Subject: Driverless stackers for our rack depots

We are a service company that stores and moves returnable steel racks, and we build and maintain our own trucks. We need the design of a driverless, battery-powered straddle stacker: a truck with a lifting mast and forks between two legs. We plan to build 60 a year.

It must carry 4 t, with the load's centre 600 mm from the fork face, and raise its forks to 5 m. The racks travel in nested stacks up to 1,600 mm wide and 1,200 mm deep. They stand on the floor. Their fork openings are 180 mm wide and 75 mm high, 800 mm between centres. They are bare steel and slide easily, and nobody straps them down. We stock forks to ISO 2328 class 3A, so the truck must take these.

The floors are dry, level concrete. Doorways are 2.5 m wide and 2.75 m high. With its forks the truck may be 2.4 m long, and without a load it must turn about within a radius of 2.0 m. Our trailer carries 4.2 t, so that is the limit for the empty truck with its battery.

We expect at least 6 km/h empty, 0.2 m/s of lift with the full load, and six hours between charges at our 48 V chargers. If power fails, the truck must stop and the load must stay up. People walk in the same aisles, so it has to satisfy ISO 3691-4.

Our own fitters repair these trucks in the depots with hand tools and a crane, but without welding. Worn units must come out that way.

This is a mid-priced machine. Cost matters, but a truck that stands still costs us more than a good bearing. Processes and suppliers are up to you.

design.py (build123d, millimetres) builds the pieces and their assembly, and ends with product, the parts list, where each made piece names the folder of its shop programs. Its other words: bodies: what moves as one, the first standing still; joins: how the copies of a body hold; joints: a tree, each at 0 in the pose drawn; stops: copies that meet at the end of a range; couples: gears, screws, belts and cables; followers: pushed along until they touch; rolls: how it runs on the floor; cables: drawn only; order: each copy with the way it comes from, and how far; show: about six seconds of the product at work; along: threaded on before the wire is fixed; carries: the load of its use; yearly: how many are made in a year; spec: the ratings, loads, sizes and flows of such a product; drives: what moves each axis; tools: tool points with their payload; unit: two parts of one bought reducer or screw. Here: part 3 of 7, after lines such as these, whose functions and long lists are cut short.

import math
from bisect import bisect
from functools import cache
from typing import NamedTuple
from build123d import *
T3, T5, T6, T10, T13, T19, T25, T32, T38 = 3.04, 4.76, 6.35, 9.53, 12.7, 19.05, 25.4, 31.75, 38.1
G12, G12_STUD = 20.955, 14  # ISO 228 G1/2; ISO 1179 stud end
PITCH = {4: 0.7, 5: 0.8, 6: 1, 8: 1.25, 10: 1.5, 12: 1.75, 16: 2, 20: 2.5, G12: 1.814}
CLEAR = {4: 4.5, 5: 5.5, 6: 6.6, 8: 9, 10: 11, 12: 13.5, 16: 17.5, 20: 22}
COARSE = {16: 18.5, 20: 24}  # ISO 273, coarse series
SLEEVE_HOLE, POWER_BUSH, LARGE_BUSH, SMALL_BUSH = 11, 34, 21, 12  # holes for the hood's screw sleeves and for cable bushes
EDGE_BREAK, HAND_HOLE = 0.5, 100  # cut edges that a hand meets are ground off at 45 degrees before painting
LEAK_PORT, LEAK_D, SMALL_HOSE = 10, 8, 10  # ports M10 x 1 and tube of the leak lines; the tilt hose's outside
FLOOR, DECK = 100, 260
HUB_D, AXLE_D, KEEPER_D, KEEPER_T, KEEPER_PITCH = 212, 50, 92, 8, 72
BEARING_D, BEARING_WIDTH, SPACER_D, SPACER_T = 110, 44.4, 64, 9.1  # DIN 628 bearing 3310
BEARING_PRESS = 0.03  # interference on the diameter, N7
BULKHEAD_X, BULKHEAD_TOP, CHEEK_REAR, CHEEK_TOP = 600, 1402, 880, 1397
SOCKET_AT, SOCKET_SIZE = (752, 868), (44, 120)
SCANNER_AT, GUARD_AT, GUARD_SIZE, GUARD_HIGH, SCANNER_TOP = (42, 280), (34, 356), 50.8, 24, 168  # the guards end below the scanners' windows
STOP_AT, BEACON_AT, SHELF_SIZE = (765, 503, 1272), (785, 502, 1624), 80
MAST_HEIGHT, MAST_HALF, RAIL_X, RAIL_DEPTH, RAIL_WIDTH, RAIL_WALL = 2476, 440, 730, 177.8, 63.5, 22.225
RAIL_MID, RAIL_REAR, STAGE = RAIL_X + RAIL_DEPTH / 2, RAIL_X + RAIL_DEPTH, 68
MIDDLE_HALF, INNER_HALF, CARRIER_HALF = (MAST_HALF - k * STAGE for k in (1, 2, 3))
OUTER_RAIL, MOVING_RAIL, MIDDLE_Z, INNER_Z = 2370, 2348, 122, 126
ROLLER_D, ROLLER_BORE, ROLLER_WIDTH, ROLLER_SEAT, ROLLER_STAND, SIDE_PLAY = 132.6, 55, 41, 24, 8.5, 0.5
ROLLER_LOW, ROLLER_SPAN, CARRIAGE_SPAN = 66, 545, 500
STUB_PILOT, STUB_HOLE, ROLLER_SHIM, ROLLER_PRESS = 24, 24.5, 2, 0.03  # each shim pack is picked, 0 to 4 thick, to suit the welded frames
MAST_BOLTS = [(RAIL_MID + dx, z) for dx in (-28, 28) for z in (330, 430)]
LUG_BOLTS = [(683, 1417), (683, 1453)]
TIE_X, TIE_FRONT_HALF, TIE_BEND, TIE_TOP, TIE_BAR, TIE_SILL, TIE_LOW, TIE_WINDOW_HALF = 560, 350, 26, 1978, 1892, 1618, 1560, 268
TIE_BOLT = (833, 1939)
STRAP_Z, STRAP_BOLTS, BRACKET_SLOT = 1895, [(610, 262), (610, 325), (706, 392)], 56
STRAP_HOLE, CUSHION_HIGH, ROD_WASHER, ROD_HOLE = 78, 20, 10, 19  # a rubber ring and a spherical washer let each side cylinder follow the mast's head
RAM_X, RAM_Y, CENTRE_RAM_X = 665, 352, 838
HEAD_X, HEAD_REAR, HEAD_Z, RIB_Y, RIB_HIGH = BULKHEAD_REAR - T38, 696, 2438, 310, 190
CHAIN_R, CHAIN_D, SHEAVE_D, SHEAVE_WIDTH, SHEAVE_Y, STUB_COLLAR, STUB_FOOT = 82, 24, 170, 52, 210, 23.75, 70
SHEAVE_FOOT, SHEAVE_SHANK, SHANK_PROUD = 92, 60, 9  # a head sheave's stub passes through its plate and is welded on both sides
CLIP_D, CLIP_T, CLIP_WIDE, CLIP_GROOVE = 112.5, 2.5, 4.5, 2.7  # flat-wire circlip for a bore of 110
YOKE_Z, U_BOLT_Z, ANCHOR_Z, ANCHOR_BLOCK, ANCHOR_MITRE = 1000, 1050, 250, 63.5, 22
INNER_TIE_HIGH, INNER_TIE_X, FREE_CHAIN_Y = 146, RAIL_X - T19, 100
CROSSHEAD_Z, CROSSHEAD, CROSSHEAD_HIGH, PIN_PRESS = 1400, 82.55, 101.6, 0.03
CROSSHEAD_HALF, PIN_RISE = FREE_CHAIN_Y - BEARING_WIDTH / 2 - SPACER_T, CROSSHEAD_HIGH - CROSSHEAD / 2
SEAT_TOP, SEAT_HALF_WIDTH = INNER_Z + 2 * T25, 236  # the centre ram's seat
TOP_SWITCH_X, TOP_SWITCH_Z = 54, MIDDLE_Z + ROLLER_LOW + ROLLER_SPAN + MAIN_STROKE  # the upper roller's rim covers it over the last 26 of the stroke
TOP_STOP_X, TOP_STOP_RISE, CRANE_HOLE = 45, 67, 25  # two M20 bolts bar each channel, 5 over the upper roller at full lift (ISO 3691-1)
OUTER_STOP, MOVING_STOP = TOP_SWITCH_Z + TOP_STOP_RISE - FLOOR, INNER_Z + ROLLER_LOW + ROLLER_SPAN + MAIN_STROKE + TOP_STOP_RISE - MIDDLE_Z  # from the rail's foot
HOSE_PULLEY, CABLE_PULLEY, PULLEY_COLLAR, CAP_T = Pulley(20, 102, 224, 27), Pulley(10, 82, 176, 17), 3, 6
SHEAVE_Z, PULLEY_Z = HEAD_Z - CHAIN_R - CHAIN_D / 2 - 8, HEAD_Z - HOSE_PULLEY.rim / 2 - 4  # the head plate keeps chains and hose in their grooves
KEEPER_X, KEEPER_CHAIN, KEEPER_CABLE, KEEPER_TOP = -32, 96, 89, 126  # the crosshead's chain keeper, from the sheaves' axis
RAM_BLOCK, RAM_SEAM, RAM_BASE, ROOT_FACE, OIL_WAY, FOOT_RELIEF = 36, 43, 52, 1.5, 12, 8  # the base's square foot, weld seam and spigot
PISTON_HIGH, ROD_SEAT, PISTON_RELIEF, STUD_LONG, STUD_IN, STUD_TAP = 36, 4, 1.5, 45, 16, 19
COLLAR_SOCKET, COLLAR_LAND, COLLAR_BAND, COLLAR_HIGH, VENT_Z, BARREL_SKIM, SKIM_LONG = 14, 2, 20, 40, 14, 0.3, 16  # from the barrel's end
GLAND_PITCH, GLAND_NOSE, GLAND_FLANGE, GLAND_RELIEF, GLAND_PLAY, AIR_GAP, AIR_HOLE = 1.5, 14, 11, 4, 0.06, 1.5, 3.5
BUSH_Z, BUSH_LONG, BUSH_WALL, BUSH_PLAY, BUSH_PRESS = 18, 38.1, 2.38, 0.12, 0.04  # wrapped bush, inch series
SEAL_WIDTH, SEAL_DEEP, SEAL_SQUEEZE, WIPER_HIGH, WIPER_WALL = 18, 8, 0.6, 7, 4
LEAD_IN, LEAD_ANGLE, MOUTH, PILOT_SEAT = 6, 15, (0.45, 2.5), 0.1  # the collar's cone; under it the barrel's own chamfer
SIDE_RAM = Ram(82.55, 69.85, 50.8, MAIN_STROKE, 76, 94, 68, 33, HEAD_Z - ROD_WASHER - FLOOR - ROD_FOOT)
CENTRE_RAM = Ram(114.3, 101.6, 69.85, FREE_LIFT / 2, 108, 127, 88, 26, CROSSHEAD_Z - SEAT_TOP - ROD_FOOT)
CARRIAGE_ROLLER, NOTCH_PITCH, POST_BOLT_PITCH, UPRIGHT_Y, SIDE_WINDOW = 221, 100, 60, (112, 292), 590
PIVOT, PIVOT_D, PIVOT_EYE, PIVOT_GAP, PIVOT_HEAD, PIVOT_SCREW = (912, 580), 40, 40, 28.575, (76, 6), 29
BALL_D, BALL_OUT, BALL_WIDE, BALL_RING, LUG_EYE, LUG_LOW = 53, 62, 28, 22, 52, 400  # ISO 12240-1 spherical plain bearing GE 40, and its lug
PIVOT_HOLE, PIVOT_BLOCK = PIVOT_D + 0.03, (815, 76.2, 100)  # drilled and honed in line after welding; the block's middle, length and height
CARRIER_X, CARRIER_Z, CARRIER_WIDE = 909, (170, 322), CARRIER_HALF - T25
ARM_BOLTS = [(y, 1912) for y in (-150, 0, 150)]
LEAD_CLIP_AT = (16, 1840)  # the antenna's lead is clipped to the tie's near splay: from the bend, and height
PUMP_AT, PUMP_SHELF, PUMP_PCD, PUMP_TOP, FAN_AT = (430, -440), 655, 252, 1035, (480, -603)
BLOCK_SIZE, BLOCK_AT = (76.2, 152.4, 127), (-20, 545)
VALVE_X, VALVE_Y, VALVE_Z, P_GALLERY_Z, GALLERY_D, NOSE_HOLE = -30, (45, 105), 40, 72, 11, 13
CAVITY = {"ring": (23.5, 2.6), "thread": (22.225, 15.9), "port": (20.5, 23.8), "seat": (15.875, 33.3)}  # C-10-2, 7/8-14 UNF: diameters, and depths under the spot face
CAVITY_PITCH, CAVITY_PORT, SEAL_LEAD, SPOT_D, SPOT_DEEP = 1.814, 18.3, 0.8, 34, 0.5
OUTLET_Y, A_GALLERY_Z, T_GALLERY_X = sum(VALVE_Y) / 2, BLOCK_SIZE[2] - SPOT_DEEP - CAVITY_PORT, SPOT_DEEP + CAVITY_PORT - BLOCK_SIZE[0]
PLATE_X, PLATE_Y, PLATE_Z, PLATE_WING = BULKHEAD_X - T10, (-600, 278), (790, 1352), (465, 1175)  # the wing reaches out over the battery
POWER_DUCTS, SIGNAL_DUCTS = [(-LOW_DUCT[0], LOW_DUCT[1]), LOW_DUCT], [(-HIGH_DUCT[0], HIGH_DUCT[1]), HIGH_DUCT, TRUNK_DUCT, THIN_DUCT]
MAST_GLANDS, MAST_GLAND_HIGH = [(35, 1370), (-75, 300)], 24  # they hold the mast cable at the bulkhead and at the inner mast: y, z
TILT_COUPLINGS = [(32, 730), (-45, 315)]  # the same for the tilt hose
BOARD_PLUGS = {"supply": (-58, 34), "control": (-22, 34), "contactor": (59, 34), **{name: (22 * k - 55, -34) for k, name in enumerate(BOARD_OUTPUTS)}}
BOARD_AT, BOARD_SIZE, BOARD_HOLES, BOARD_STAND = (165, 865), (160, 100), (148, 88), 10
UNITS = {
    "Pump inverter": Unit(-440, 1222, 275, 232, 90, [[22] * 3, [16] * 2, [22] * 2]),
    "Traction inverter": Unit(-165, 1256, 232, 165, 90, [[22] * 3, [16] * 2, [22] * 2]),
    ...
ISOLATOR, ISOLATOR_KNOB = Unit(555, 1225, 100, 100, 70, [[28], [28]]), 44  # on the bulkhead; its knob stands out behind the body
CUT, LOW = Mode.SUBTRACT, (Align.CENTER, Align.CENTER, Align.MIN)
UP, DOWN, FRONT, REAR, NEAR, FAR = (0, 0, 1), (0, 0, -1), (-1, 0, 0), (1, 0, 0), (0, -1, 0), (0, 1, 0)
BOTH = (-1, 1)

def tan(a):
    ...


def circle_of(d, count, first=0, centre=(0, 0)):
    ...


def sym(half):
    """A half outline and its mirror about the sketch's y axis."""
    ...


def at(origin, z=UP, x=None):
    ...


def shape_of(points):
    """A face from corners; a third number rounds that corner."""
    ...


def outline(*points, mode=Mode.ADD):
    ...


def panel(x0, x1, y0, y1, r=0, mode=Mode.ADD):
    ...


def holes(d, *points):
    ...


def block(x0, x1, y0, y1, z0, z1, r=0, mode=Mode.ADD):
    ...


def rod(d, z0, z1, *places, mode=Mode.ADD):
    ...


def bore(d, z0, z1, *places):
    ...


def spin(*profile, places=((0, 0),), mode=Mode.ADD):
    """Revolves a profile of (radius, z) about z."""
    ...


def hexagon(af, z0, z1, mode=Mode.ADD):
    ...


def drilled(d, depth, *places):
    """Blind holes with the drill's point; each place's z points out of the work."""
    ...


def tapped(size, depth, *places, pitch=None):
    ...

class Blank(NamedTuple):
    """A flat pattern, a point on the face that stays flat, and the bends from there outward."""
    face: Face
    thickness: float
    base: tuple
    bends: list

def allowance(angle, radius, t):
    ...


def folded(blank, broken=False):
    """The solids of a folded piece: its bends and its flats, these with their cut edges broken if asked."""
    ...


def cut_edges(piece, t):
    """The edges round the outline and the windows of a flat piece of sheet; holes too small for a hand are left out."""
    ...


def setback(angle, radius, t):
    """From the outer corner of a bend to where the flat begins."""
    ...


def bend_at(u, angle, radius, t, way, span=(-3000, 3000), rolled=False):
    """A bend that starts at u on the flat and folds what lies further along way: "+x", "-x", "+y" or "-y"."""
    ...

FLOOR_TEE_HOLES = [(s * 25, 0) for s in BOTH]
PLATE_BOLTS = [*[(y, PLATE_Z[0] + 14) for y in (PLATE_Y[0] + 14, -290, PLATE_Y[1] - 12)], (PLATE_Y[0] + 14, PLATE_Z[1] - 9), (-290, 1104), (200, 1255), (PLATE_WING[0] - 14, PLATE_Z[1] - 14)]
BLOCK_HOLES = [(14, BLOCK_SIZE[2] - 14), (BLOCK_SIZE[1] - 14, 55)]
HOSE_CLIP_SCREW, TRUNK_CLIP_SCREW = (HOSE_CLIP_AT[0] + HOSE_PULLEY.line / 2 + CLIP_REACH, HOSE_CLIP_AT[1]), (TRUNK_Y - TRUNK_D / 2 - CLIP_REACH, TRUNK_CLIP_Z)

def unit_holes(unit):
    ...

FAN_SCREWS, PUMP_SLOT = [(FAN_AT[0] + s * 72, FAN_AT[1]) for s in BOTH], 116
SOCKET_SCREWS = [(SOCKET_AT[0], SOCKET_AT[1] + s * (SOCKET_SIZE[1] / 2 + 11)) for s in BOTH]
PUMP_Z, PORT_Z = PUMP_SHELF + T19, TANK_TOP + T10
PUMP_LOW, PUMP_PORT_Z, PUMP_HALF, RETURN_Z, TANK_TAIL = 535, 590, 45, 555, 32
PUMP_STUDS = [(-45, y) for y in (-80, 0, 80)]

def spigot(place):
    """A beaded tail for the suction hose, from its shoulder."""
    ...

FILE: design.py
def make_pump_motor():
    with BuildPart() as motor:
        spin((0, PUMP_Z), (138, PUMP_Z), (138, PUMP_Z + 15), (108, PUMP_Z + 15), (108, PUMP_TOP, 12), (0, PUMP_TOP))
        bore(CLEAR[10], PUMP_Z, PUMP_Z + 15, *circle_of(PUMP_PCD, 4, 45))
        rod(24, PUMP_TOP - 12, PUMP_TOP + 24, *PUMP_STUDS)
        rod(14, PUMP_TOP, PUMP_TOP + 16, (0, 0))
    return motor.part


TILT_VALVE_SCREWS, TILT_VALVE_FOOT = [(0, s * 45) for s in BOTH], 10
TILT_VALVE_PORTS = {"lift": (at((35, 0, 30), REAR), 22, 20), "tilt": (at((18, 15, 56)), 14, 14), "plug": (at((-18, 15, 56)), 12, 14), "tank": (at((-15, -32, 30), NEAR), 14, 14)}  # place, diameter, length
PUMP_OUTLET = at((PUMP_HALF, 0, PUMP_PORT_Z), REAR)


def make_gear_pump():
    with BuildPart() as pump:
        rod(174, PUMP_SHELF, PUMP_Z)
        block(-PUMP_HALF, PUMP_HALF, -55, 55, PUMP_LOW, PUMP_SHELF, 25)
        spigot(at((-PUMP_HALF, 0, PUMP_PORT_Z), FRONT))
        bore(8, -14, 0, *[PUMP_OUTLET * Pos(p) for p in TILT_VALVE_SCREWS])
    return pump.part


def make_tilt_valve():
    """Flanged on the pump's outlet, z to the rear and y up. Without current it passes the oil on to the lift and shuts the tilt hose; one coil turns the pump to the tilt, the other lets it down."""
    with BuildPart() as valve:
        block(-25, 25, -55, 55, 0, TILT_VALVE_FOOT, 8)
        block(-35, 35, -32, 32, 0, 56, 3)
        rod(30, 35, 90, *[at((0, s * 16, 33), FRONT) for s in BOTH])
        for place, d, long in TILT_VALVE_PORTS.values():
            rod(d, 0, long, place)
        bore(CLEAR[8], 0, TILT_VALVE_FOOT, *TILT_VALVE_SCREWS)
    return valve.part


def spot_face(point, way):
    return at(Vector(point) - Vector(way) * SPOT_DEEP, way)


# The block stands against x = 0, from y = 0 and z = 0. Lifting: P > the check valve's nose > A > rams; the relief valve spills P to T.
# Lowering: A > lowering valve > the flow regulator's nose > T.
VALVE_PORTS = {  # G1/2, ISO 1179: spot face, and the diameter and depth of the gallery behind it
    "tank": (spot_face((T_GALLERY_X, 0, VALVE_Z), NEAR), GALLERY_D, VALVE_Y[1] - 8),
    "pump": (spot_face((VALVE_X, 0, P_GALLERY_Z), NEAR), GALLERY_D, VALVE_Y[0] - 1),
    "gauge": (spot_face((VALVE_X, BLOCK_SIZE[1], A_GALLERY_Z), FAR), GALLERY_D, BLOCK_SIZE[1] - VALVE_Y[0] - 8),
    "outlet": (spot_face((0, OUTLET_Y, A_GALLERY_Z), REAR), NOSE_HOLE, 2 - VALVE_X),
}
CAVITIES = {  # spot face, and the depth of the hole under the nose
    **{name: (spot_face((VALVE_X, y, BLOCK_SIZE[2]), UP), BLOCK_SIZE[2] - VALVE_Z + 8) for name, y in zip(("Check valve", "Lowering valve"), VALVE_Y)},
    **{name: (spot_face((-BLOCK_SIZE[0], y, VALVE_Z), FRONT), BLOCK_SIZE[0] + VALVE_X - 2) for name, y in zip(("Relief valve", "Flow regulator"), VALVE_Y)},
}
PORT_THREAD = G12_STUD + 3


def cavity_profile():
    """Both O-rings enter their bored seats over a lead-in of 30 degrees; the side port opens above the lower one."""
    (ring, a), (thread, b), (port, c), (seat, d) = ((size / 2, -depth) for size, depth in CAVITY.values())
    lead = SEAL_LEAD / tan(30)
    return [(0, 0), (ring + SEAL_LEAD / 2, 0), (ring, -lead / 2), (ring, a), (thread, a), (thread, b), (port, b), (port, c), (seat + SEAL_LEAD, c), (seat, c - lead), (seat, d), (0, d)]


def make_valve_block():
    with BuildPart() as manifold:
        block(-BLOCK_SIZE[0], 0, 0, BLOCK_SIZE[1], 0, BLOCK_SIZE[2])
        bore(SPOT_D, 0, SPOT_DEEP, *[place for place, *_ in (*VALVE_PORTS.values(), *CAVITIES.values())])
        for place, depth in CAVITIES.values():
            spin(*cavity_profile(), places=[place], mode=CUT)
            drilled(NOSE_HOLE, depth, place)
        for place, d, depth in VALVE_PORTS.values():
            tapped(G12, PORT_THREAD, place)
            drilled(d, depth, place)
        bore(CLEAR[8], 0, BLOCK_SIZE[0], *[at((0, y, z), FRONT) for y, z in BLOCK_HOLES])
    return manifold.part


CARTRIDGE_THREAD = 12.5


def cartridge():
    """Size 10, with an O-ring under its head, and an O-ring between back-up rings on its nose; the rings are drawn as fitted."""
    (ring, a), (thread, _), _, (seat, d) = ((size / 2, -depth) for size, depth in CAVITY.values())
    hexagon(25.4, 0, 12)
    spin((0, d + 1), (seat - 0.5, d + 1), (seat, d + 2), (seat, d + 7), (seat - 0.5, d + 7), (seat - 0.5, -CARTRIDGE_THREAD), (thread, -CARTRIDGE_THREAD), (thread, a + 0.2), (ring, a + 0.2), (ring, 0),
         (14, 0), (14, 2), (0, 2))


def make_relief_valve():
    with BuildPart() as valve:
        cartridge()
        rod(18, 12, 50)
    return valve.part


def make_check_valve():
    with BuildPart() as valve:
        cartridge()
    return valve.part


def make_flow_regulator():
    with BuildPart() as valve:
        cartridge()
        rod(20, 12, 30)
    return valve.part


def make_lowering_valve():
    with BuildPart() as valve:
        cartridge()
        spin((0, 12), (8, 12), (8, 16), (19, 16), (19, 66), (7, 66), (7, 80), (0, 80))
    return valve.part


FITTING_LONG = 32


def pipe_stud():
    hexagon(27, 0, 9)
    rod(G12, -G12_STUD, 0)


def make_hose_fitting():
    with BuildPart() as fitting:  # ISO 8434-1, 24 degree cone 15L
        pipe_stud()
        rod(22, 9, FITTING_LONG)
        bore(OIL_WAY, -G12_STUD, FITTING_LONG)
    return fitting.part


def make_pressure_sensor():
    with BuildPart() as sensor:
        pipe_stud()
        spin((0, 9), (11, 9), (11, 45), (6, 45), (6, 58), (0, 58))
    return sensor.part


TAIL, STUD_HEXAGON, CONE_THREAD = 34, 22.5, 10
STUD_END = STUD_HEXAGON + 24


def make_outlet_stud():
    """Its neck passes through the bulkhead, and its hexagon stands free behind it."""
    with BuildPart() as stud:
        spin((0, -G12_STUD), (G12 / 2, -G12_STUD), (G12 / 2, 0), (13, 0), (13, STUD_HEXAGON), (11, STUD_HEXAGON), (11, STUD_END), (0, STUD_END))
        hexagon(27, STUD_HEXAGON, STUD_HEXAGON + 12)
        bore(OIL_WAY, -G12_STUD, STUD_END)
    return stud.part


def make_outlet_tee():
    """On the stud's end, z to the rear and y up."""
    reach = RAM_X - BULKHEAD_X + SPOT_DEEP - STUD_END
    with BuildPart() as tee:
        hexagon(27, -CONE_THREAD, 4)
        rod(19, 4, reach)
        rod(22, -TAIL, TAIL, at((0, 0, reach), FAR))
        bore(22, -CONE_THREAD, 0)
        bore(OIL_WAY, 0, reach)
        bore(OIL_WAY + 1, -TAIL, TAIL, at((0, 0, reach), FAR))
    return tee.part


def make_floor_tee():
    run_through = at((0, 0, RAM_BLOCK / 2), FAR)
    with BuildPart() as tee:
        block(-34, 34, -14, 14, 0, 6, 4)
        block(-14, 14, -14, 14, 6, 34)
        rod(22, -TAIL, TAIL, run_through)
        rod(22, 34, RAM_BLOCK / 2 + TAIL)
        bore(OIL_WAY + 1, -TAIL, TAIL, run_through)
        bore(OIL_WAY, RAM_BLOCK / 2, RAM_BLOCK / 2 + TAIL)
        bore(CLEAR[6], 0, 6, *FLOOR_TEE_HOLES)
    return tee.part


ELBOW_HIGH, ELBOW_TAIL, LEAK_STUD, COUPLING_TAIL = 12, 21, 7, 30


def make_leak_elbow():
    """Its tail points along x."""
    tail = at((0, 0, ELBOW_HIGH), REAR)
    with BuildPart() as elbow:
        hexagon(14, 0, 4)
        spin((0, -LEAK_STUD), (LEAK_PORT / 2, -LEAK_STUD), (LEAK_PORT / 2, 0), (6.8, 0), (6.8, ELBOW_HIGH + 8, 2), (0, ELBOW_HIGH + 8))
        rod(12, 0, ELBOW_TAIL, tail)
        bore(6, -LEAK_STUD, ELBOW_HIGH + 4)
        bore(5, 0, ELBOW_TAIL, tail)
    return elbow.part


def make_breather():
    with BuildPart() as cap:
        hexagon(14, 0, 5)
        spin((0, -LEAK_STUD), (LEAK_PORT / 2, -LEAK_STUD), (LEAK_PORT / 2, 0), (6, 0), (6, 7), (11, 7), (11, 26, 3), (0, 26))
        bore(6, -LEAK_STUD, 20)
    return cap.part


def make_tilt_coupling():
    """Screwed through a plate; the tail of its elbow points along x."""
    tail = at((0, 0, ELBOW_HIGH + 3), REAR)
    with BuildPart() as elbow:
        hexagon(22, 0, 6)
        spin((0, -COUPLING_TAIL), (6, -COUPLING_TAIL), (6, -T19), (8, -T19), (8, ELBOW_HIGH + 11, 2), (0, ELBOW_HIGH + 11))
        rod(13, 0, ELBOW_TAIL, tail)
        bore(6, -COUPLING_TAIL, ELBOW_HIGH + 7)
        bore(5, 0, ELBOW_TAIL, tail)
    return elbow.part


def make_fan():
    """Its foot is z = 0, and it blows along y."""
    hub = at((0, 19, 72), NEAR)
    with BuildPart() as fan:
        block(-60, 60, -19, 19, 0, 132)
        block(-82, 82, -14, 14, 0, 5, 4)
        bore(114, 0, 38, hub)
        rod(36, 2, 36, hub)
        for k in range(7):
            with Locations(hub * Rot(0, 0, 360 * k / 7) * Pos(0, 0, 19) * Rot(40, 0, 0)):
                block(15, 55, -16, 16, -1, 1)
        for z in (0, 36):  # finger guards
            with Locations(hub):
                block(-58, 58, -3, 3, z, z + 2)
            for r in (12, 21, 30, 39, 48):
                spin((r, z), (r + 2, z), (r + 2, z + 2), (r, z + 2), places=[hub])
        bore(CLEAR[6], 0, 5, *[(x - FAN_AT[0], 0) for x, _ in FAN_SCREWS])
    return fan.part


# ---------------------------------------------------------------- controls
UNIT_FLANGE, PLUG_HIGH = 5, 14


def on_plate(y, z):
    """On the controller plate's face: z points forward, y up."""
    return at((PLATE_X, y, z), FRONT, NEAR)


def unit_plugs(unit):
    return [(d, (unit.w - 36) * ((k + 0.5) / len(row) - 0.5), unit.h * ((j + 0.5) / len(unit.plugs) - 0.5)) for j, row in enumerate(unit.plugs) for k, d in enumerate(row)]

def unit_case(unit):
    block(-unit.w / 2, unit.w / 2, -unit.h / 2, unit.h / 2, 0, UNIT_FLANGE, 4)
    block(16 - unit.w / 2, unit.w / 2 - 16, -unit.h / 2, unit.h / 2, UNIT_FLANGE, unit.d, 8)
    bore(CLEAR[6], 0, UNIT_FLANGE, *unit_holes(unit))
    for d, u, v in unit_plugs(unit):
        rod(d, unit.d, unit.d + PLUG_HIGH, (u, v))


def control_unit(name):
    with BuildPart() as box:
        unit_case(UNITS[name])
    return box.part


def make_battery_isolator():
    with BuildPart() as switch:
        unit_case(ISOLATOR)
        spin((0, 0), (12, 0), (12, -T19 - 18), (ISOLATOR_KNOB / 2, -T19 - 18), (ISOLATOR_KNOB / 2, -T19 - 36, 6), (0, -T19 - 36))
    return switch.part


def make_precharge_unit():
    return control_unit("Precharge unit")


def make_valve_amplifier():
    return control_unit("Valve amplifier")


def make_hood_socket():
    return control_unit("Hood socket")


def make_pump_inverter():
    return control_unit("Pump inverter")


def make_traction_inverter():
    return control_unit("Traction inverter")


def make_steering_drive():
    return control_unit("Steering drive")


def make_main_contactor():
    return control_unit("Main contactor")


def make_main_fuse():
    return control_unit("Main fuse")


def make_branch_fuses():
    return control_unit("Branch fuses")


def make_control_fuses():
    return control_unit("Control fuses")


def make_converter():
    return control_unit("Converter")


def make_safety_controller():
    return control_unit("Safety controller")


def make_computer():
    return control_unit("Computer")


def make_radio_switch():
    return control_unit("Radio switch")


UNIT_SCREWS = [(unit.y - u, unit.z + v) for unit in UNITS.values() for u, v in unit_holes(unit)]
BOARD_CORNERS = [(a * BOARD_HOLES[0] / 2, b * BOARD_HOLES[1] / 2) for a in BOTH for b in BOTH]
BOARD_T = 1.6


def make_controller_plate():
    with BuildPart() as plate:
        with BuildSketch():
            panel(*PLATE_Y, *PLATE_Z, 8)
            panel(0, *PLATE_WING, PLATE_Z[1], 8)
            holes(CLEAR[8], *PLATE_BOLTS)
            holes(6, *UNIT_SCREWS)
            holes(4, *[(BOARD_AT[0] - u, BOARD_AT[1] + v) for u, v in BOARD_CORNERS])
            holes(POWER_BUSH + 26, POWER_DUCTS[0])
        extrude(amount=T10)
    return plate.part


def make_relay_board():
    with BuildPart() as board:
        with BuildSketch():
            Rectangle(*BOARD_SIZE)
            holes(4.3, *BOARD_CORNERS)
            holes(3, *[(BOARD_PLUGS["supply"][0] + 3.2, BOARD_PLUGS["supply"][1] + s * 6.2) for s in BOTH])  # for the supply socket's pegs
        extrude(amount=BOARD_T)
    return board.part


def make_board_spacer():
    with BuildPart() as spacer:
        spin((2.15, 0), (4, 0), (4, BOARD_STAND), (2.15, BOARD_STAND))
    return spacer.part


def make_charging_socket():
    w, h = (v / 2 - 0.5 for v in SOCKET_SIZE)
    with BuildPart() as socket:
        block(-w - 5, w + 5, -h - 20, h + 20, 0, 5, 5)
        block(-w, w, -h, h, -36, 12, 4)
        bore(22, -10, 12, (0, -32), (0, 32))
        bore(CLEAR[5], 0, 5, *[(0, z - SOCKET_AT[1]) for _, z in SOCKET_SCREWS])
    return socket.part


def make_safety_scanner():
    high = SCANNER_TOP - FLOOR
    with BuildPart() as scanner:
        block(-32, 38, -32, 32, 0, 26, 12)
        spin((0, 26), (25, 26), (31, high - 8), (32, high - 8), (32, high, 3), (0, high))
        bore(6, 0, 14, (0, -20), (0, 20))
        rod(14, 38, 48, at((0, 0, 13), REAR))
    return scanner.part


# ================================================================ mast
def channel(length):
    """A rail along z; its back is y = 0. Mast section comes straightened, and the frames are welded in a jig that gauges their tracks."""
    w = RAIL_DEPTH / 2
    add(Solid.extrude(shape_of(sym([(w, 0), (w, RAIL_WIDTH), (w - RAIL_WALL, RAIL_WIDTH), (w - RAIL_WALL, RAIL_WALL)])), (0, 0, length)))


def through_web(d, *points):
    bore(d, 0, RAIL_WALL, *[at((x, 0, z), FAR) for x, z in points])


def make_outer_rail():
    with BuildPart() as rail:
        channel(OUTER_RAIL)
        through_web(20, *[(x - RAIL_MID, z - FLOOR) for x, z in MAST_BOLTS], *[(s * TOP_STOP_X, OUTER_STOP) for s in BOTH])
        through_web(12, (TOP_SWITCH_X, TOP_SWITCH_Z - FLOOR))
        through_web(10, *[(s * (TIE_BOLT[0] - RAIL_MID), TIE_BOLT[1] - FLOOR) for s in BOTH])
        through_web(CRANE_HOLE, (0, OUTER_STOP - 10))
        chamfer(rail.faces().sort_by(Axis.Z)[-1].edges(), EDGE_BREAK)
    return rail.part


def make_moving_rail():
    with BuildPart() as rail:
        channel(MOVING_RAIL)
        through_web(STUB_HOLE, (0, ROLLER_LOW), (0, ROLLER_LOW + ROLLER_SPAN))
        through_web(20, *[(s * TOP_STOP_X, MOVING_STOP) for s in BOTH])
        chamfer(rail.faces().sort_by(Axis.Z)[-1].edges(), EDGE_BREAK)
    return rail.part


def rails(half, z):
    return [Pos(RAIL_MID, -half, z), Pos(RAIL_MID, half, z) * Rot(0, 0, 180)]


def roller_seats(half, z, span=ROLLER_SPAN):
    return [at((RAIL_MID, s * half, z + dz), (0, s, 0)) for s in BOTH for dz in (0, span)]


TIE_SPLAY = MAST_HALF + T13 - TIE_FRONT_HALF


def tie_blank():
    """The outer mast's tie: a frame in front, two splays, and four arms that lie on the rails."""
    back, width = setback(45, TIE_BEND, T13), allowance(45, TIE_BEND, T13)
    first = TIE_FRONT_HALF - back
    second = first + width + TIE_SPLAY * math.sqrt(2) - 2 * back
    arm = lambda x: second + width + x - (TIE_X + TIE_SPLAY + back)
    with BuildSketch() as flat:
        outline(*sym([(first - 20, TIE_LOW), (second - 20, TIE_LOW - 8, 200), (arm(848), 1493, 6), (arm(848), 1546, 6), (first + 85, TIE_SILL, 70), (first + 50, TIE_BAR, 22),
                      (arm(715), TIE_BAR, 20), (arm(765), 1808, 35), (arm(868), 1808, 25), (arm(868), TIE_TOP - 20, 25), (arm(760), TIE_TOP, 100)]))
        panel(-TIE_WINDOW_HALF, TIE_WINDOW_HALF, TIE_SILL, TIE_BAR - 6, 55, mode=CUT)
        holes(10, *ARM_BOLTS)
        holes(CLEAR[10], *[(s * arm(TIE_BOLT[0]), TIE_BOLT[1]) for s in BOTH])  # these bolts place it for welding
        holes(6, TRUNK_CLIP_SCREW, (-first - width - LEAD_CLIP_AT[0], LEAD_CLIP_AT[1]))
    return Blank(flat.face(), T13, (60, TIE_TOP - 20), [bend_at(s * u, 45, TIE_BEND, T13, way, (1480, 1990)) for u in (first, second) for s, way in zip(BOTH, ("-x", "+x"))])


def make_outer_tie():
    with BuildPart() as tie:
        add(folded(tie_blank(), broken=True))
    return tie.part


def make_ram_bracket():
    """Two, welded one on the other, take a main chain's pull from the strap under them. Their slot lets the side cylinder out toward the middle."""
    front, skew, rail = TIE_X + T13, T13 * tan(22.5), MAST_HALF - RAIL_WIDTH + 2
    with BuildPart() as plate:
        with BuildSketch():
            outline(*[(x, -y, *r) for x, y, *r in ((front, 236), (front, TIE_FRONT_HALF - skew, TIE_BEND), (TIE_X + TIE_SPLAY + skew, MAST_HALF, TIE_BEND), (RAIL_X, MAST_HALF), (RAIL_X, rail),
                                                   (RAIL_X - 5, rail - 5), (RAIL_X - 5, INNER_HALF + 24), (INNER_TIE_X - 6, INNER_HALF + 4), (INNER_TIE_X - 6, 236))])
            with Locations((RAM_X, 0)):
                SlotCenterToCenter(2 * RAM_Y, BRACKET_SLOT, rotation=90, mode=CUT)
            holes(CLEAR[12], *[(x, -y) for x, y in STRAP_BOLTS])
        extrude(amount=T25)
    return plate.part


def make_ram_strap():
    """Steadies a side cylinder by a rubber ring round its gland's neck, and takes a main chain's clevis."""
    front, rear, waist = TIE_X + 32, RAIL_X - 8, INNER_TIE_X - 6
    corners = [(front, 245, 10), (front, RAM_Y + 4, 20), (front + 52, RAM_Y + 56, 20), (rear, RAM_Y + 56, 10), (rear, INNER_HALF + 26), (waist, INNER_HALF + 6), (waist, 245, 10)]
    with BuildPart() as plate:
        with BuildSketch():
            outline(*[(x, -y, *r) for x, y, *r in corners])
            holes(STRAP_HOLE, (RAM_X, -RAM_Y))
            holes(20, (RAM_X, -SHEAVE_Y - CHAIN_R))
            holes(12, *[(x, -y) for x, y in STRAP_BOLTS])
        extrude(amount=T25)
    return plate.part


def make_ram_cushion():
    """At its free size: 3% under the gland's neck, and squeezed by a fifth of its wall."""
    inner, outer = SIDE_RAM.neck / 2 - 1, STRAP_HOLE / 2 + 0.25
    with BuildPart() as ring:
        spin((inner + 2, 0), (outer - 1.5, 0), (outer, 4), (outer, CUSHION_HIGH - 4), (outer - 1.5, CUSHION_HIGH), (inner + 2, CUSHION_HIGH), (inner, CUSHION_HIGH - 4), (inner, 4))
    return ring.part


def make_mast_lug():
    with BuildPart() as plate:
        with BuildSketch():
            panel(640, 810, CHEEK_TOP + 2, 1472, 6)
            holes(COARSE[16], *LUG_BOLTS)
        extrude(amount=T19)
    return plate.part


BEACON_HOLES = [(s * 30, 0) for s in BOTH]


def make_beacon_shelf():
    wall, half = MAST_HALF - BEACON_AT[1], SHELF_SIZE / 2 + 5
    with BuildPart() as shelf:
        with BuildSketch():
            outline((-half, wall), (half, wall), (half, half, 20), (-half, half, 20))
            holes(CLEAR[5], *BEACON_HOLES)
            holes(13, (0, 0))
        extrude(amount=T6)
    return shelf.part


def make_middle_sole():
    with BuildPart() as plate:
        with BuildSketch():
            panel(RAIL_X, RAIL_REAR, -MIDDLE_HALF, MIDDLE_HALF)
            holes(44, (CENTRE_RAM_X, 0))
        extrude(amount=T19)
        chamfer(cut_edges(plate, T19), EDGE_BREAK)
    return plate.part


PULLEY_X = HEAD_X + T38 + PULLEY_COLLAR
MAST_HOSE_X, MAST_CABLE_X = PULLEY_X + HOSE_PULLEY.wide / 2, PULLEY_X + HOSE_PULLEY.wide + CABLE_PULLEY.wide / 2
TILT_HOSE_X = MAST_CABLE_X + CABLE_PULLEY.wide
LINE_KEEPERS = [(MAST_CABLE_X, -10), (TILT_HOSE_X, 10)]  # screws here keep cable and tilt hose on their pulleys


def make_head_plate():
    notch, half = MIDDLE_HALF - RAIL_WIDTH, RAM_Y + 40
    with BuildPart() as plate:
        with BuildSketch():
            corners = [(HEAD_X, half, 30), (RAIL_X - 20, half), (RAIL_X, MIDDLE_HALF), (RAIL_X, notch), (HEAD_REAR, notch, 8)]
            outline(*[(x, -y, *r) for x, y, *r in corners], *corners[::-1])
            holes(ROD_HOLE, *[(RAM_X, s * RAM_Y) for s in BOTH])
            holes(12, *LINE_KEEPERS)
        extrude(amount=T25)
        chamfer(cut_edges(plate, T25).group_by(Axis.Z)[-1], EDGE_BREAK)
    return plate.part


HEAD_STUBS = [(-SHEAVE_Y, SHEAVE_Z), (SHEAVE_Y, SHEAVE_Z), (0, PULLEY_Z)]


def make_sheave_plate():
    with BuildPart() as plate:
        with BuildSketch():
            outline(*sym([(RIB_Y + T13 + 10, HEAD_Z - RIB_HIGH - 20, 15), (RAM_Y + 5, HEAD_Z - 30), (RAM_Y + 5, HEAD_Z)]))
            holes(SHEAVE_SHANK + 1, *HEAD_STUBS[:2])
            holes(STUB_HOLE, HEAD_STUBS[2])
        extrude(amount=T38)
        chamfer(cut_edges(plate, T38), EDGE_BREAK)
    return plate.part


def make_head_rib():
    """Boxes the head: it takes the overhung sheaves' moment from the sheave plate to the rail."""
    with BuildPart() as plate:
        with BuildSketch():
            panel(HEAD_X + T38, RAIL_X, HEAD_Z - RIB_HIGH, HEAD_Z)
        extrude(amount=T13)
    return plate.part


def make_inner_sole():
    """Between the rails, with a tongue in each channel."""
    with BuildPart() as plate:
        with BuildSketch():
            panel(RAIL_X, RAIL_REAR, RAIL_WIDTH - INNER_HALF, INNER_HALF - RAIL_WIDTH)
            panel(RAIL_X + RAIL_WALL + 0.5, RAIL_REAR - RAIL_WALL - 0.5, RAIL_WALL - INNER_HALF, INNER_HALF - RAIL_WALL, 6)
            holes(CLEAR[12], (CENTRE_RAM_X, 0))
        extrude(amount=T25)
        chamfer(cut_edges(plate, T25), EDGE_BREAK)
    return plate.part


def make_ram_seat():
    """Doubles the inner sole under the centre ram."""
    with BuildPart() as plate:
        with BuildSketch():
            outline((RAIL_X, -SEAT_HALF_WIDTH), (RAIL_REAR - 10, -SEAT_HALF_WIDTH, 15), (RAIL_REAR - 10, SEAT_HALF_WIDTH, 15), (RAIL_X, SEAT_HALF_WIDTH))
            holes(CLEAR[12], (CENTRE_RAM_X, 0))
        extrude(amount=T25)
    return plate.part


ANCHOR_Y, ANCHOR_PITCH = SHEAVE_Y - CHAIN_R, 32
ANCHOR_BOLTS = [(s * ANCHOR_Y + dy, ANCHOR_Z + ANCHOR_BLOCK / 2) for s in BOTH for dy in (-ANCHOR_PITCH / 2, ANCHOR_PITCH / 2)]


def make_bottom_tie():
    with BuildPart() as plate:
        with BuildSketch():
            panel(-INNER_HALF, INNER_HALF, INNER_Z, 340, 4)
            holes(CLEAR[16], *ANCHOR_BOLTS)
            holes(38, (0, SEAT_TOP + RAM_BLOCK / 2))
            holes(16, MAST_GLANDS[1], TILT_COUPLINGS[1])
        extrude(amount=T19)
    return plate.part


INNER_TIE_Z, U_BOLT_R, U_BOLT_LEG = YOKE_Z + (T25 - INNER_TIE_HIGH) / 2, CENTRE_RAM.tube / 2 + 5, CENTRE_RAM_X - INNER_TIE_X + 12


def make_inner_tie():
    with BuildPart() as plate:
        with BuildSketch():
            panel(-INNER_HALF, INNER_HALF, 0, INNER_TIE_HIGH, 8)
            holes(CLEAR[10], *[(s * U_BOLT_R, U_BOLT_Z - INNER_TIE_Z) for s in BOTH])
        extrude(amount=T19)
    return plate.part


def make_yoke():
    """Welded to the inner tie, it anchors the two free-lift chains. The honed centre barrel only lies in its saddle."""
    with BuildPart() as plate:
        with BuildSketch():
            corners = [(RAIL_X, 150), (CENTRE_RAM_X - CHAIN_R + 34, 134, 10), (CENTRE_RAM_X - 28, 80, 10)]
            outline(*[(x, -y, *r) for x, y, *r in corners], *corners[::-1])
            holes(CENTRE_RAM.tube + 1, (CENTRE_RAM_X + 0.5, 0))
            holes(CLEAR[20], *[(CENTRE_RAM_X - CHAIN_R, s * FREE_CHAIN_Y) for s in BOTH])
        extrude(amount=T25)
    return plate.part


def make_u_bolt():
    """Its nuts are drawn up only until the barrel lies in the saddle."""
    with BuildPart() as bolt:
        with BuildSketch():
            with Locations((U_BOLT_R, 0)):
                Circle(5)
        revolve(axis=Axis((0, 0, 0), NEAR), revolution_arc=180)
        rod(10, -U_BOLT_LEG, 0, *[(s * U_BOLT_R, 0) for s in BOTH])
    return bolt.part


ANCHOR_LONG = INNER_TIE_X - RAM_X + 21


def make_anchor_block():
    """Along z from the tie's face; its mitred nose passes the mast hose."""
    half = ANCHOR_BLOCK / 2
    with BuildPart() as lug:
        with BuildSketch(Plane.XZ):
            outline((-half, 0), (half, 0), *[(s * half, ANCHOR_LONG + s * half * tan(ANCHOR_MITRE)) for s in (1, -1)])
        extrude(amount=half, both=True)
        tapped(16, 29, *[at((s * ANCHOR_PITCH / 2, 0, 0), DOWN) for s in BOTH])
        bore(CLEAR[20], -half, half, at((0, 0, INNER_TIE_X - RAM_X), FAR))
    return lug.part


ANCHOR_EYE, CLEVIS_STUD = 85, 24


def anchor_head():
    block(-13, 13, -17, 17, 40, ANCHOR_EYE, 3)
    for y in (-10.5, 2):  # slots for the chain's end links
        block(-13, 13, y, y + 8.5, ANCHOR_EYE - 28, ANCHOR_EYE, mode=CUT)
    rod(9.5, -20, 20, at((0, 0, ANCHOR_EYE - 13), FAR))  # its pin


def make_chain_anchor():
    """The end at which a chain is set, between two nuts."""
    with BuildPart() as anchor:
        rod(20, -92, 40)
        anchor_head()
    return anchor.part


def make_chain_clevis():
    """A chain's other end has no nuts: it is screwed home by its head, which stands free, and the pinned chain keeps it from turning."""
    with BuildPart() as clevis:
        spin((0, -CLEVIS_STUD), (9, -CLEVIS_STUD), (10, 1 - CLEVIS_STUD), (10, 0), (15, 0), (15, 6), (11, 12), (11, 40), (0, 40))
        anchor_head()
    return clevis.part


def make_roller_stub():
    """Shims on its shoulder set the stage's side play."""
    r, shoulder, tip = (ROLLER_BORE + ROLLER_PRESS) / 2, ROLLER_STAND - ROLLER_SHIM, ROLLER_STAND + ROLLER_SEAT - 1
    with BuildPart() as stub:
        spin((0, -18), (STUB_PILOT / 2 - 1, -18), (STUB_PILOT / 2, -17), (STUB_PILOT / 2, 0), (34, 0), (34, shoulder), (r, shoulder), (r, tip - 1), (r - 1, tip), (0, tip))
    return stub.part


ROLLER_REACH = STAGE - RAIL_WALL - SIDE_PLAY - ROLLER_STAND  # from the hub's foot to the crest of its side roller


def roller_race(gap, low, top):
    return [(42 + gap, low), (42 + gap, 5 - gap), (48 + gap, 5 - gap), (48 + gap, 26 + gap), (42 + gap, 26 + gap), (42 + gap, top)]


def make_roller_hub():
    """The fixed part of a combined bearing."""
    r, face = ROLLER_BORE / 2, ROLLER_REACH - 2
    with BuildPart() as hub:
        spin((0, ROLLER_SEAT), (r, ROLLER_SEAT), (r, 1), (r + 1, 0), *roller_race(0, 0, face), (0, face))
        rod(12, -15, 15, at((0, 0, ROLLER_REACH - 6), REAR))
    return hub.part


def make_mast_roller():
    top = ROLLER_REACH - 1
    low = top - ROLLER_WIDTH
    with BuildPart() as roller:
        spin(*roller_race(0.05, low, top), (ROLLER_D / 2, top, 2), (ROLLER_D / 2, low, 2))
    return roller.part


def stub(shank, deep, foot, collar, seat):
    r, tip = AXLE_D / 2 - 0.01, collar + seat
    spin((0, -deep), (shank / 2 - 1, -deep), (shank / 2, 1 - deep), (shank / 2, 0), (foot / 2, 0), (foot / 2, collar / 2), (SPACER_D / 2, collar), (r, collar), (r, tip - 1), (r - 1, tip), (0, tip))
    tapped(12, 24, at((0, 0, tip)))


PULLEY_SEAT, PIN_HALF = HOSE_PULLEY.wide + 2 * CABLE_PULLEY.wide, CROSSHEAD_HALF + 2 * SPACER_T + BEARING_WIDTH + CABLE_PULLEY.wide


def make_pulley_stub():
    with BuildPart() as pin:
        stub(STUB_PILOT, 15, STUB_FOOT, PULLEY_COLLAR, PULLEY_SEAT)
    return pin.part


def make_sheave_stub():
    with BuildPart() as pin:
        stub(SHEAVE_SHANK, T38 + SHANK_PROUD, SHEAVE_FOOT, STUB_COLLAR, BEARING_WIDTH)
    return pin.part


def pin_profile():
    r = AXLE_D / 2 - 0.01
    return [(r - 1, -PIN_HALF), (r, 2.5 - PIN_HALF), (r, PIN_HALF - 2.5), (r - 1, PIN_HALF)]


def make_crosshead_pin():
    """One plain ground pin carries both free-lift sheaves: 115 MPa of bending with 4 t, and no weld or step."""
    with BuildPart() as pin:
        spin((0, -PIN_HALF), *pin_profile(), (0, PIN_HALF))
        tapped(12, 24, *[at((0, 0, s * PIN_HALF), (0, 0, s)) for s in BOTH])
    return pin.part


def make_sheave():
    """Its bearing stands on z = 0."""
    r, tread, lip, seat = SHEAVE_D / 2, CHAIN_R - CHAIN_D / 2, (SHEAVE_WIDTH - BEARING_WIDTH) / 2, (BEARING_D - BEARING_PRESS) / 2
    flange, land = SHEAVE_WIDTH - lip - 7, BEARING_WIDTH + CLIP_GROOVE
    top = land + 5
    with BuildPart() as sheave:
        spin((seat - 5, -lip), (r - 1, -lip), (r, 1 - lip), (r, 7 - lip), (tread, 7 - lip), (tread, flange), (r, flange), (r, top - 1), (r - 1, top), (seat + 1, top), (seat, top - 1),
             (seat, land), (CLIP_D / 2, land), (CLIP_D / 2, BEARING_WIDTH), (seat, BEARING_WIDTH), (seat, 0), (seat - 5, 0))
    return sheave.part


def make_circlip():
    with BuildPart() as clip:
        with BuildSketch():
            Circle(CLIP_D / 2 - 0.02)
            holes(CLIP_D - 2 * CLIP_WIDE, (0, 0))
            panel(0, CLIP_D, -9, 9, mode=CUT)
        extrude(amount=CLIP_T)
    return clip.part


def make_mast_gland():
    with BuildPart() as gland:
        hexagon(19, 0, 3.5)
        spin((0, -8), (8, -8), (8, 6), (10.5, 6), (10.5, MAST_GLAND_HIGH, 4), (0, MAST_GLAND_HIGH))
        bore(10, -8, MAST_GLAND_HIGH)
    return gland.part


def pulley_blank(size):
    r, bore_r, low, top = size.rim / 2, AXLE_D / 2 + 0.1, 0.2, size.wide - 0.2
    return [(bore_r + 0.5, low), (r, low), (r, top), (bore_r + 0.5, top), (bore_r, top - 0.5), (bore_r, low + 0.5)]


def pulley_groove(size):
    """The radius at its root, its middle, and the radius of its round floor."""
    return size.r - size.line / 2, size.wide / 2, size.line / 2 + 0.5


def pulley(size):
    root, middle, r = pulley_groove(size)
    with BuildPart() as wheel:
        spin(*pulley_blank(size))
        with BuildSketch(Plane.XZ):
            with Locations((root + 2 * r, middle)):
                SlotOverall(4 * r, 2 * r)
        revolve(axis=Axis.Z, mode=CUT)
    return wheel.part


def make_pulley():
    return pulley(CABLE_PULLEY)


def make_hose_pulley():
    return pulley(HOSE_PULLEY)


def make_chain_keeper():
    """Stands on the crosshead, so close over the sheaves and the pulleys that a slack chain, cable or hose can't climb out."""
    stem, sheave, end = CROSSHEAD_HALF - 20, FREE_CHAIN_Y + 32, PIN_HALF + 3
    with BuildPart() as plate:
        with BuildSketch():
            outline(*sym([(stem, CROSSHEAD / 2), (stem, KEEPER_CHAIN, 8), (sheave, KEEPER_CHAIN), (sheave, KEEPER_CABLE), (end, KEEPER_CABLE), (end, KEEPER_TOP, 8)]))
        extrude(amount=T10)
    return plate.part


def make_end_cap():
    with BuildPart() as cap:
        spin((CLEAR[12] / 2, 0), (30.5, 0), (31, 0.5), (31, CAP_T - 1), (30, CAP_T), (CLEAR[12] / 2, CAP_T))
    return cap.part


PIN_BORE, CROSSHEAD_STUD = AXLE_D - 0.02 - PIN_PRESS, at((0, -PIN_RISE, 0), NEAR)


def make_crosshead():
    """Along z, which lies across the truck, about its pin; y is up. The rod is screwed into it from below by a stud."""
    half, r = CROSSHEAD / 2, PIN_BORE / 2
    with BuildPart() as head:
        block(-half, half, -PIN_RISE, half, -CROSSHEAD_HALF, CROSSHEAD_HALF)
        spin((0, -CROSSHEAD_HALF), (r, -CROSSHEAD_HALF), (r, CROSSHEAD_HALF - 1), (r + 1, CROSSHEAD_HALF), (0, CROSSHEAD_HALF), mode=CUT)
        tapped(16, STUD_TAP, CROSSHEAD_STUD)
    return head.part


# ---------------------------------------------------------------- lift cylinders, each piece about the axis
# Each bleeds itself: the foot holds a spoonful of air, which the oil takes up and carries to the tank. The controller slows each ram before its ends.
# Over the piston, the side cylinders breathe and drain through leak lines to the tank; the centre one, which travels, breathes through a filter.
def oil_way(ram):
    return ram.tube / 2 - 24


def base_drillings(ram):
    """The port on the +x face, the oil way up from it, and the foot bolt."""
    return [(at((ram.tube / 2, 0, RAM_BLOCK / 2), REAR), G12, PORT_THREAD, PITCH[G12]), (at((oil_way(ram), 0, RAM_BASE)), OIL_WAY, RAM_BASE - RAM_BLOCK / 2 + 5, None), (at((0, 0, 0), DOWN), 12, 23, PITCH[12])]


def base_neck(ram):
    """From the top down: a spigot that centres the barrel and backs the weld's root, and the bevel for a butt weld through the whole wall."""
    spigot, root, neck = ram.bore / 2 - 0.1, ram.bore / 2 + ROOT_FACE, ram.tube / 2 - 0.5
    return [(spigot - 1, RAM_BASE), (spigot, RAM_BASE - 1), (spigot, RAM_SEAM), (root, RAM_SEAM), (neck, RAM_SEAM - neck + root), (neck, RAM_BLOCK)]


def ram_base(ram, relief=0):
    half = ram.tube / 2
    with BuildPart() as base:
        block(-half, half, -half, half, 0, RAM_BLOCK)
        if relief:  # clears the bulkhead's seam, whichever way round it stands
            chamfer(base.edges().group_by(Axis.Z)[0].filter_by(Axis.X), relief)
        spin((0, RAM_BASE), *base_neck(ram), (0, RAM_BLOCK))
        for place, d, depth, pitch in base_drillings(ram):
            tapped(d, depth, place) if pitch else drilled(d, depth, place)
    return base.part


def barrel_length(ram):
    """The spigot and the gland's nose keep the seal away from the welds at both ends."""
    return RAM_BASE - RAM_SEAM + PISTON_HIGH + ram.stroke + GLAND_NOSE


def vent(ram):
    """The port over the piston, in the collar above its cone: the seal passes it without touching."""
    return at((ram.collar / 2, 0, VENT_Z), REAR, DOWN)


def mouth(ram):
    """The (radius, z) corners of the gland's seat and its lead-in. At work the seal stays below them."""
    r, end = ram.bore / 2, barrel_length(ram)
    return [(r, end - SKIM_LONG - 2), (r + PILOT_SEAT, end - SKIM_LONG), (r + PILOT_SEAT, end - MOUTH[1]), (r + MOUTH[0], end)]


def barrel(ram):
    """Its end is ground true to the bore, to centre the collar."""
    end, r, spigot = barrel_length(ram), ram.tube / 2, (ram.tube - BARREL_SKIM) / 2
    with BuildPart() as tube:
        spin((spigot, end), (spigot, end - SKIM_LONG), (r, end - SKIM_LONG), (r, 0), (ram.bore / 2, 0), *mouth(ram))
    return tube.part


def collar(ram):
    """The barrel ends at z = 0. A cone of 15 degrees, 2.6 wider than the free seal, closes that down until it enters the barrel's chamfer."""
    r, socket, thread, land = ram.collar / 2, (ram.tube - BARREL_SKIM) / 2 + 0.03, ram.thread / 2, ram.bore / 2 + 0.3
    core, cone = thread - GLAND_PITCH / 2, COLLAR_LAND + LEAD_IN
    with BuildPart() as ring:
        spin((socket + 0.5, -COLLAR_SOCKET), (r - 0.5, -COLLAR_SOCKET), (r, 0.5 - COLLAR_SOCKET), (r, COLLAR_HIGH - 1), (r - 1, COLLAR_HIGH), (thread + 0.5, COLLAR_HIGH),
             (thread, COLLAR_HIGH - 0.5), (thread, COLLAR_BAND), (core, COLLAR_BAND), (core, cone + 0.5), (land + LEAD_IN * tan(LEAD_ANGLE), cone), (land, COLLAR_LAND), (land, 0), (socket, 0), (socket, 0.5 - COLLAR_SOCKET))
        bore(LEAK_PORT, land - r, 0, vent(ram))
    return ring.part


def gland(ram):
    """Its nose is the pilot, in the barrel's ground seat. Only the bush touches the rod; under it, air and leak oil pass through two holes to the collar's port."""
    r, thread, wiper, top = ram.tube / 2 - 0.05, ram.thread / 2, ram.rod / 2 + WIPER_WALL, COLLAR_HIGH + ram.head
    nose, neck, flange, free, seat = (ram.bore - GLAND_PLAY) / 2 + PILOT_SEAT, ram.neck / 2, COLLAR_HIGH + GLAND_FLANGE, ram.rod / 2 + AIR_GAP, ram.rod / 2 + BUSH_WALL
    with BuildPart() as nut:
        spin((free + 1, -GLAND_NOSE), (nose - 1, -GLAND_NOSE), (nose, 1 - GLAND_NOSE), (nose, COLLAR_BAND + 2), (thread - 1, COLLAR_BAND + 2), (thread, COLLAR_BAND + 3), (thread, COLLAR_HIGH - GLAND_RELIEF),
             (thread - 1.2, COLLAR_HIGH - GLAND_RELIEF), (thread - 1.2, COLLAR_HIGH), (r, COLLAR_HIGH), (r, flange - 1), (r - 1, flange), (neck, flange), (neck, top - 1), (neck - 1, top),
             (wiper + 0.5, top), (wiper, top - 0.5), (wiper, top - WIPER_HIGH), (seat + 0.5, top - WIPER_HIGH), (seat, top - WIPER_HIGH - 1.5), (seat, BUSH_Z), (free, BUSH_Z), (free, 1 - GLAND_NOSE))
        drilled(5.5, 5, *[at((s * r, 0, COLLAR_HIGH + GLAND_FLANGE / 2), (s, 0, 0)) for s in BOTH])  # for a hook spanner
        bore(AIR_HOLE, -r, r, at((0, 0, VENT_Z), REAR))
    return nut.part


def rod_bush(ram):
    bore_r, r = (ram.rod + BUSH_PLAY) / 2, (ram.rod + BUSH_PRESS) / 2 + BUSH_WALL
    with BuildPart() as bush:
        spin((bore_r + 0.3, 0), (r - 0.4, 0), (r, 1.2), (r, BUSH_LONG), (bore_r + 0.3, BUSH_LONG), (bore_r, BUSH_LONG - 0.5), (bore_r, 0.5))
    return bush.part


def piston_profile(ram):
    """From the axis below round to the rim of the rod's seat."""
    r, groove, boss, low = ram.bore / 2 - 0.25, ram.bore / 2 - SEAL_DEEP, round(ram.bore / 7), (PISTON_HIGH - ROD_SEAT - SEAL_WIDTH) / 2
    return [(0, 0), (boss, 0), (boss, PISTON_RELIEF), (r - 1, PISTON_RELIEF), (r, PISTON_RELIEF + 1), (r, low), (groove, low), (groove, low + SEAL_WIDTH), (r, low + SEAL_WIDTH),
            (r, PISTON_HIGH - 1), (r - 1, PISTON_HIGH)]


def rod_seat(ram):
    seat = ram.rod / 2 + 0.05
    return [(seat + 0.5, PISTON_HIGH), (seat, PISTON_HIGH - 0.5), (seat, PISTON_HIGH - ROD_SEAT)]


def piston(ram):
    """No hole passes through it: a stud in a blind thread holds it to the rod. It rests on a small boss, so that the oil reaches its face."""
    floor = PISTON_HIGH - ROD_SEAT
    with BuildPart() as head:
        spin(*piston_profile(ram), *rod_seat(ram), (0, floor))
        tapped(16, STUD_TAP, at((0, 0, floor)))
    return head.part


def piston_rod(ram):
    with BuildPart() as bar:
        rod(ram.rod, 0, ram.length)
        tapped(16, 34, at((0, 0, 0), DOWN), at((0, 0, ram.length)))
    return bar.part


def piston_seal(ram):
    """At its free size: both lips are squeezed."""
    r, root, low = ram.bore / 2, ram.bore / 2 - SEAL_DEEP, (PISTON_HIGH - ROD_SEAT - SEAL_WIDTH) / 2
    top = low + SEAL_WIDTH
    with BuildPart() as seal:
        spin((root + 2.5, low + 0.1), (r - 2.5, low + 0.1), (r + SEAL_SQUEEZE, low + 7), (r + SEAL_SQUEEZE, top - 7), (r - 2.5, top - 0.1), (root + 2.5, top - 0.1),
             (root - SEAL_SQUEEZE, top - 7), (root - SEAL_SQUEEZE, low + 7))
    return seal.part


def wiper(ram):
    r = ram.rod / 2
    with BuildPart() as ring:
        spin((r + 1, 0), (r + WIPER_WALL - 0.5, 0), (r + WIPER_WALL + 0.25, 1), (r + WIPER_WALL + 0.25, WIPER_HIGH), (r + 1.5, WIPER_HIGH), (r - 0.3, WIPER_HIGH + 2), (r - 0.3, WIPER_HIGH - 2))
    return ring.part


def make_side_base():
    return ram_base(SIDE_RAM, FOOT_RELIEF)


def make_side_barrel():
    return barrel(SIDE_RAM)


def make_side_collar():
    return collar(SIDE_RAM)


def make_side_gland():
    return gland(SIDE_RAM)


def make_side_bush():
    return rod_bush(SIDE_RAM)


def make_side_piston():
    return piston(SIDE_RAM)

def make_side_rod():
    return piston_rod(SIDE_RAM)


def make_side_seal():
    return piston_seal(SIDE_RAM)


def make_side_wiper():
    return wiper(SIDE_RAM)


def make_centre_base():
    return ram_base(CENTRE_RAM)


def make_centre_barrel():
    return barrel(CENTRE_RAM)


def make_centre_collar():
    return collar(CENTRE_RAM)


def make_centre_gland():
    return gland(CENTRE_RAM)


def make_centre_bush():
    return rod_bush(CENTRE_RAM)


def make_centre_piston():
    return piston(CENTRE_RAM)


def make_centre_rod():
    return piston_rod(CENTRE_RAM)


def make_centre_seal():
    return piston_seal(CENTRE_RAM)


def make_centre_wiper():
    return wiper(CENTRE_RAM)


# ================================================================ carriage, drawn at its lowest and with level forks
def make_roller_plate():
    low, top, rear, (x, z) = CARRIAGE_ROLLER - 40, CARRIAGE_ROLLER + CARRIAGE_SPAN + 60, CARRIER_X + T25 + 4, PIVOT
    with BuildPart() as plate:
        with BuildSketch():
            outline((RAIL_MID - 58, low, 30), (CARRIER_X - 8, low), (CARRIER_X - 3, CARRIER_Z[0] - 10), (rear, CARRIER_Z[0] - 10), (rear, z - 70), (x + PIVOT_EYE, z - 35, 30), (x + PIVOT_EYE, z + 25, 30),
                    (RAIL_MID + 58, top, 30), (RAIL_MID - 58, top, 40))
            holes(STUB_HOLE, (RAIL_MID, CARRIAGE_ROLLER), (RAIL_MID, CARRIAGE_ROLLER + CARRIAGE_SPAN))
            holes(PIVOT_HOLE, PIVOT)
        extrude(amount=T25)
    return plate.part


def make_pivot_block():
    x, long, high = PIVOT_BLOCK
    with BuildPart() as bar:
        block(-long / 2, long / 2, -PIVOT_GAP / 2, PIVOT_GAP / 2, -high / 2, high / 2)
    return bar.part


def make_pivot_cheek():
    """With block and roller plate it makes a clevis, so that the pin is in double shear."""
    (x, z), front = PIVOT, PIVOT_BLOCK[0] - PIVOT_BLOCK[1] / 2 + 8
    with BuildPart() as plate:
        with BuildSketch():
            outline((front, z - PIVOT_EYE, 4), (x + PIVOT_EYE, z - PIVOT_EYE, 36), (x + PIVOT_EYE, z + PIVOT_EYE, 36), (front, z + PIVOT_EYE, 4))
            holes(PIVOT_HOLE, PIVOT)
            holes(8, (x - PIVOT_SCREW, z))
        extrude(amount=T13)
    return plate.part


def make_pivot_pin():
    r, (head, thick), long = PIVOT_D / 2 - 0.01, PIVOT_HEAD, T13 + PIVOT_GAP + T25 - 0.5
    with BuildPart() as pin:
        spin((0, -thick), (head / 2 - 1, -thick), (head / 2, 1 - thick), (head / 2, 0), (r, 0), (r, long - 2), (r - 1, long), (0, long))
        bore(CLEAR[8], -thick, 0, (-PIVOT_SCREW, 0))
    return pin.part


LUG_BORE = BALL_OUT - BEARING_PRESS
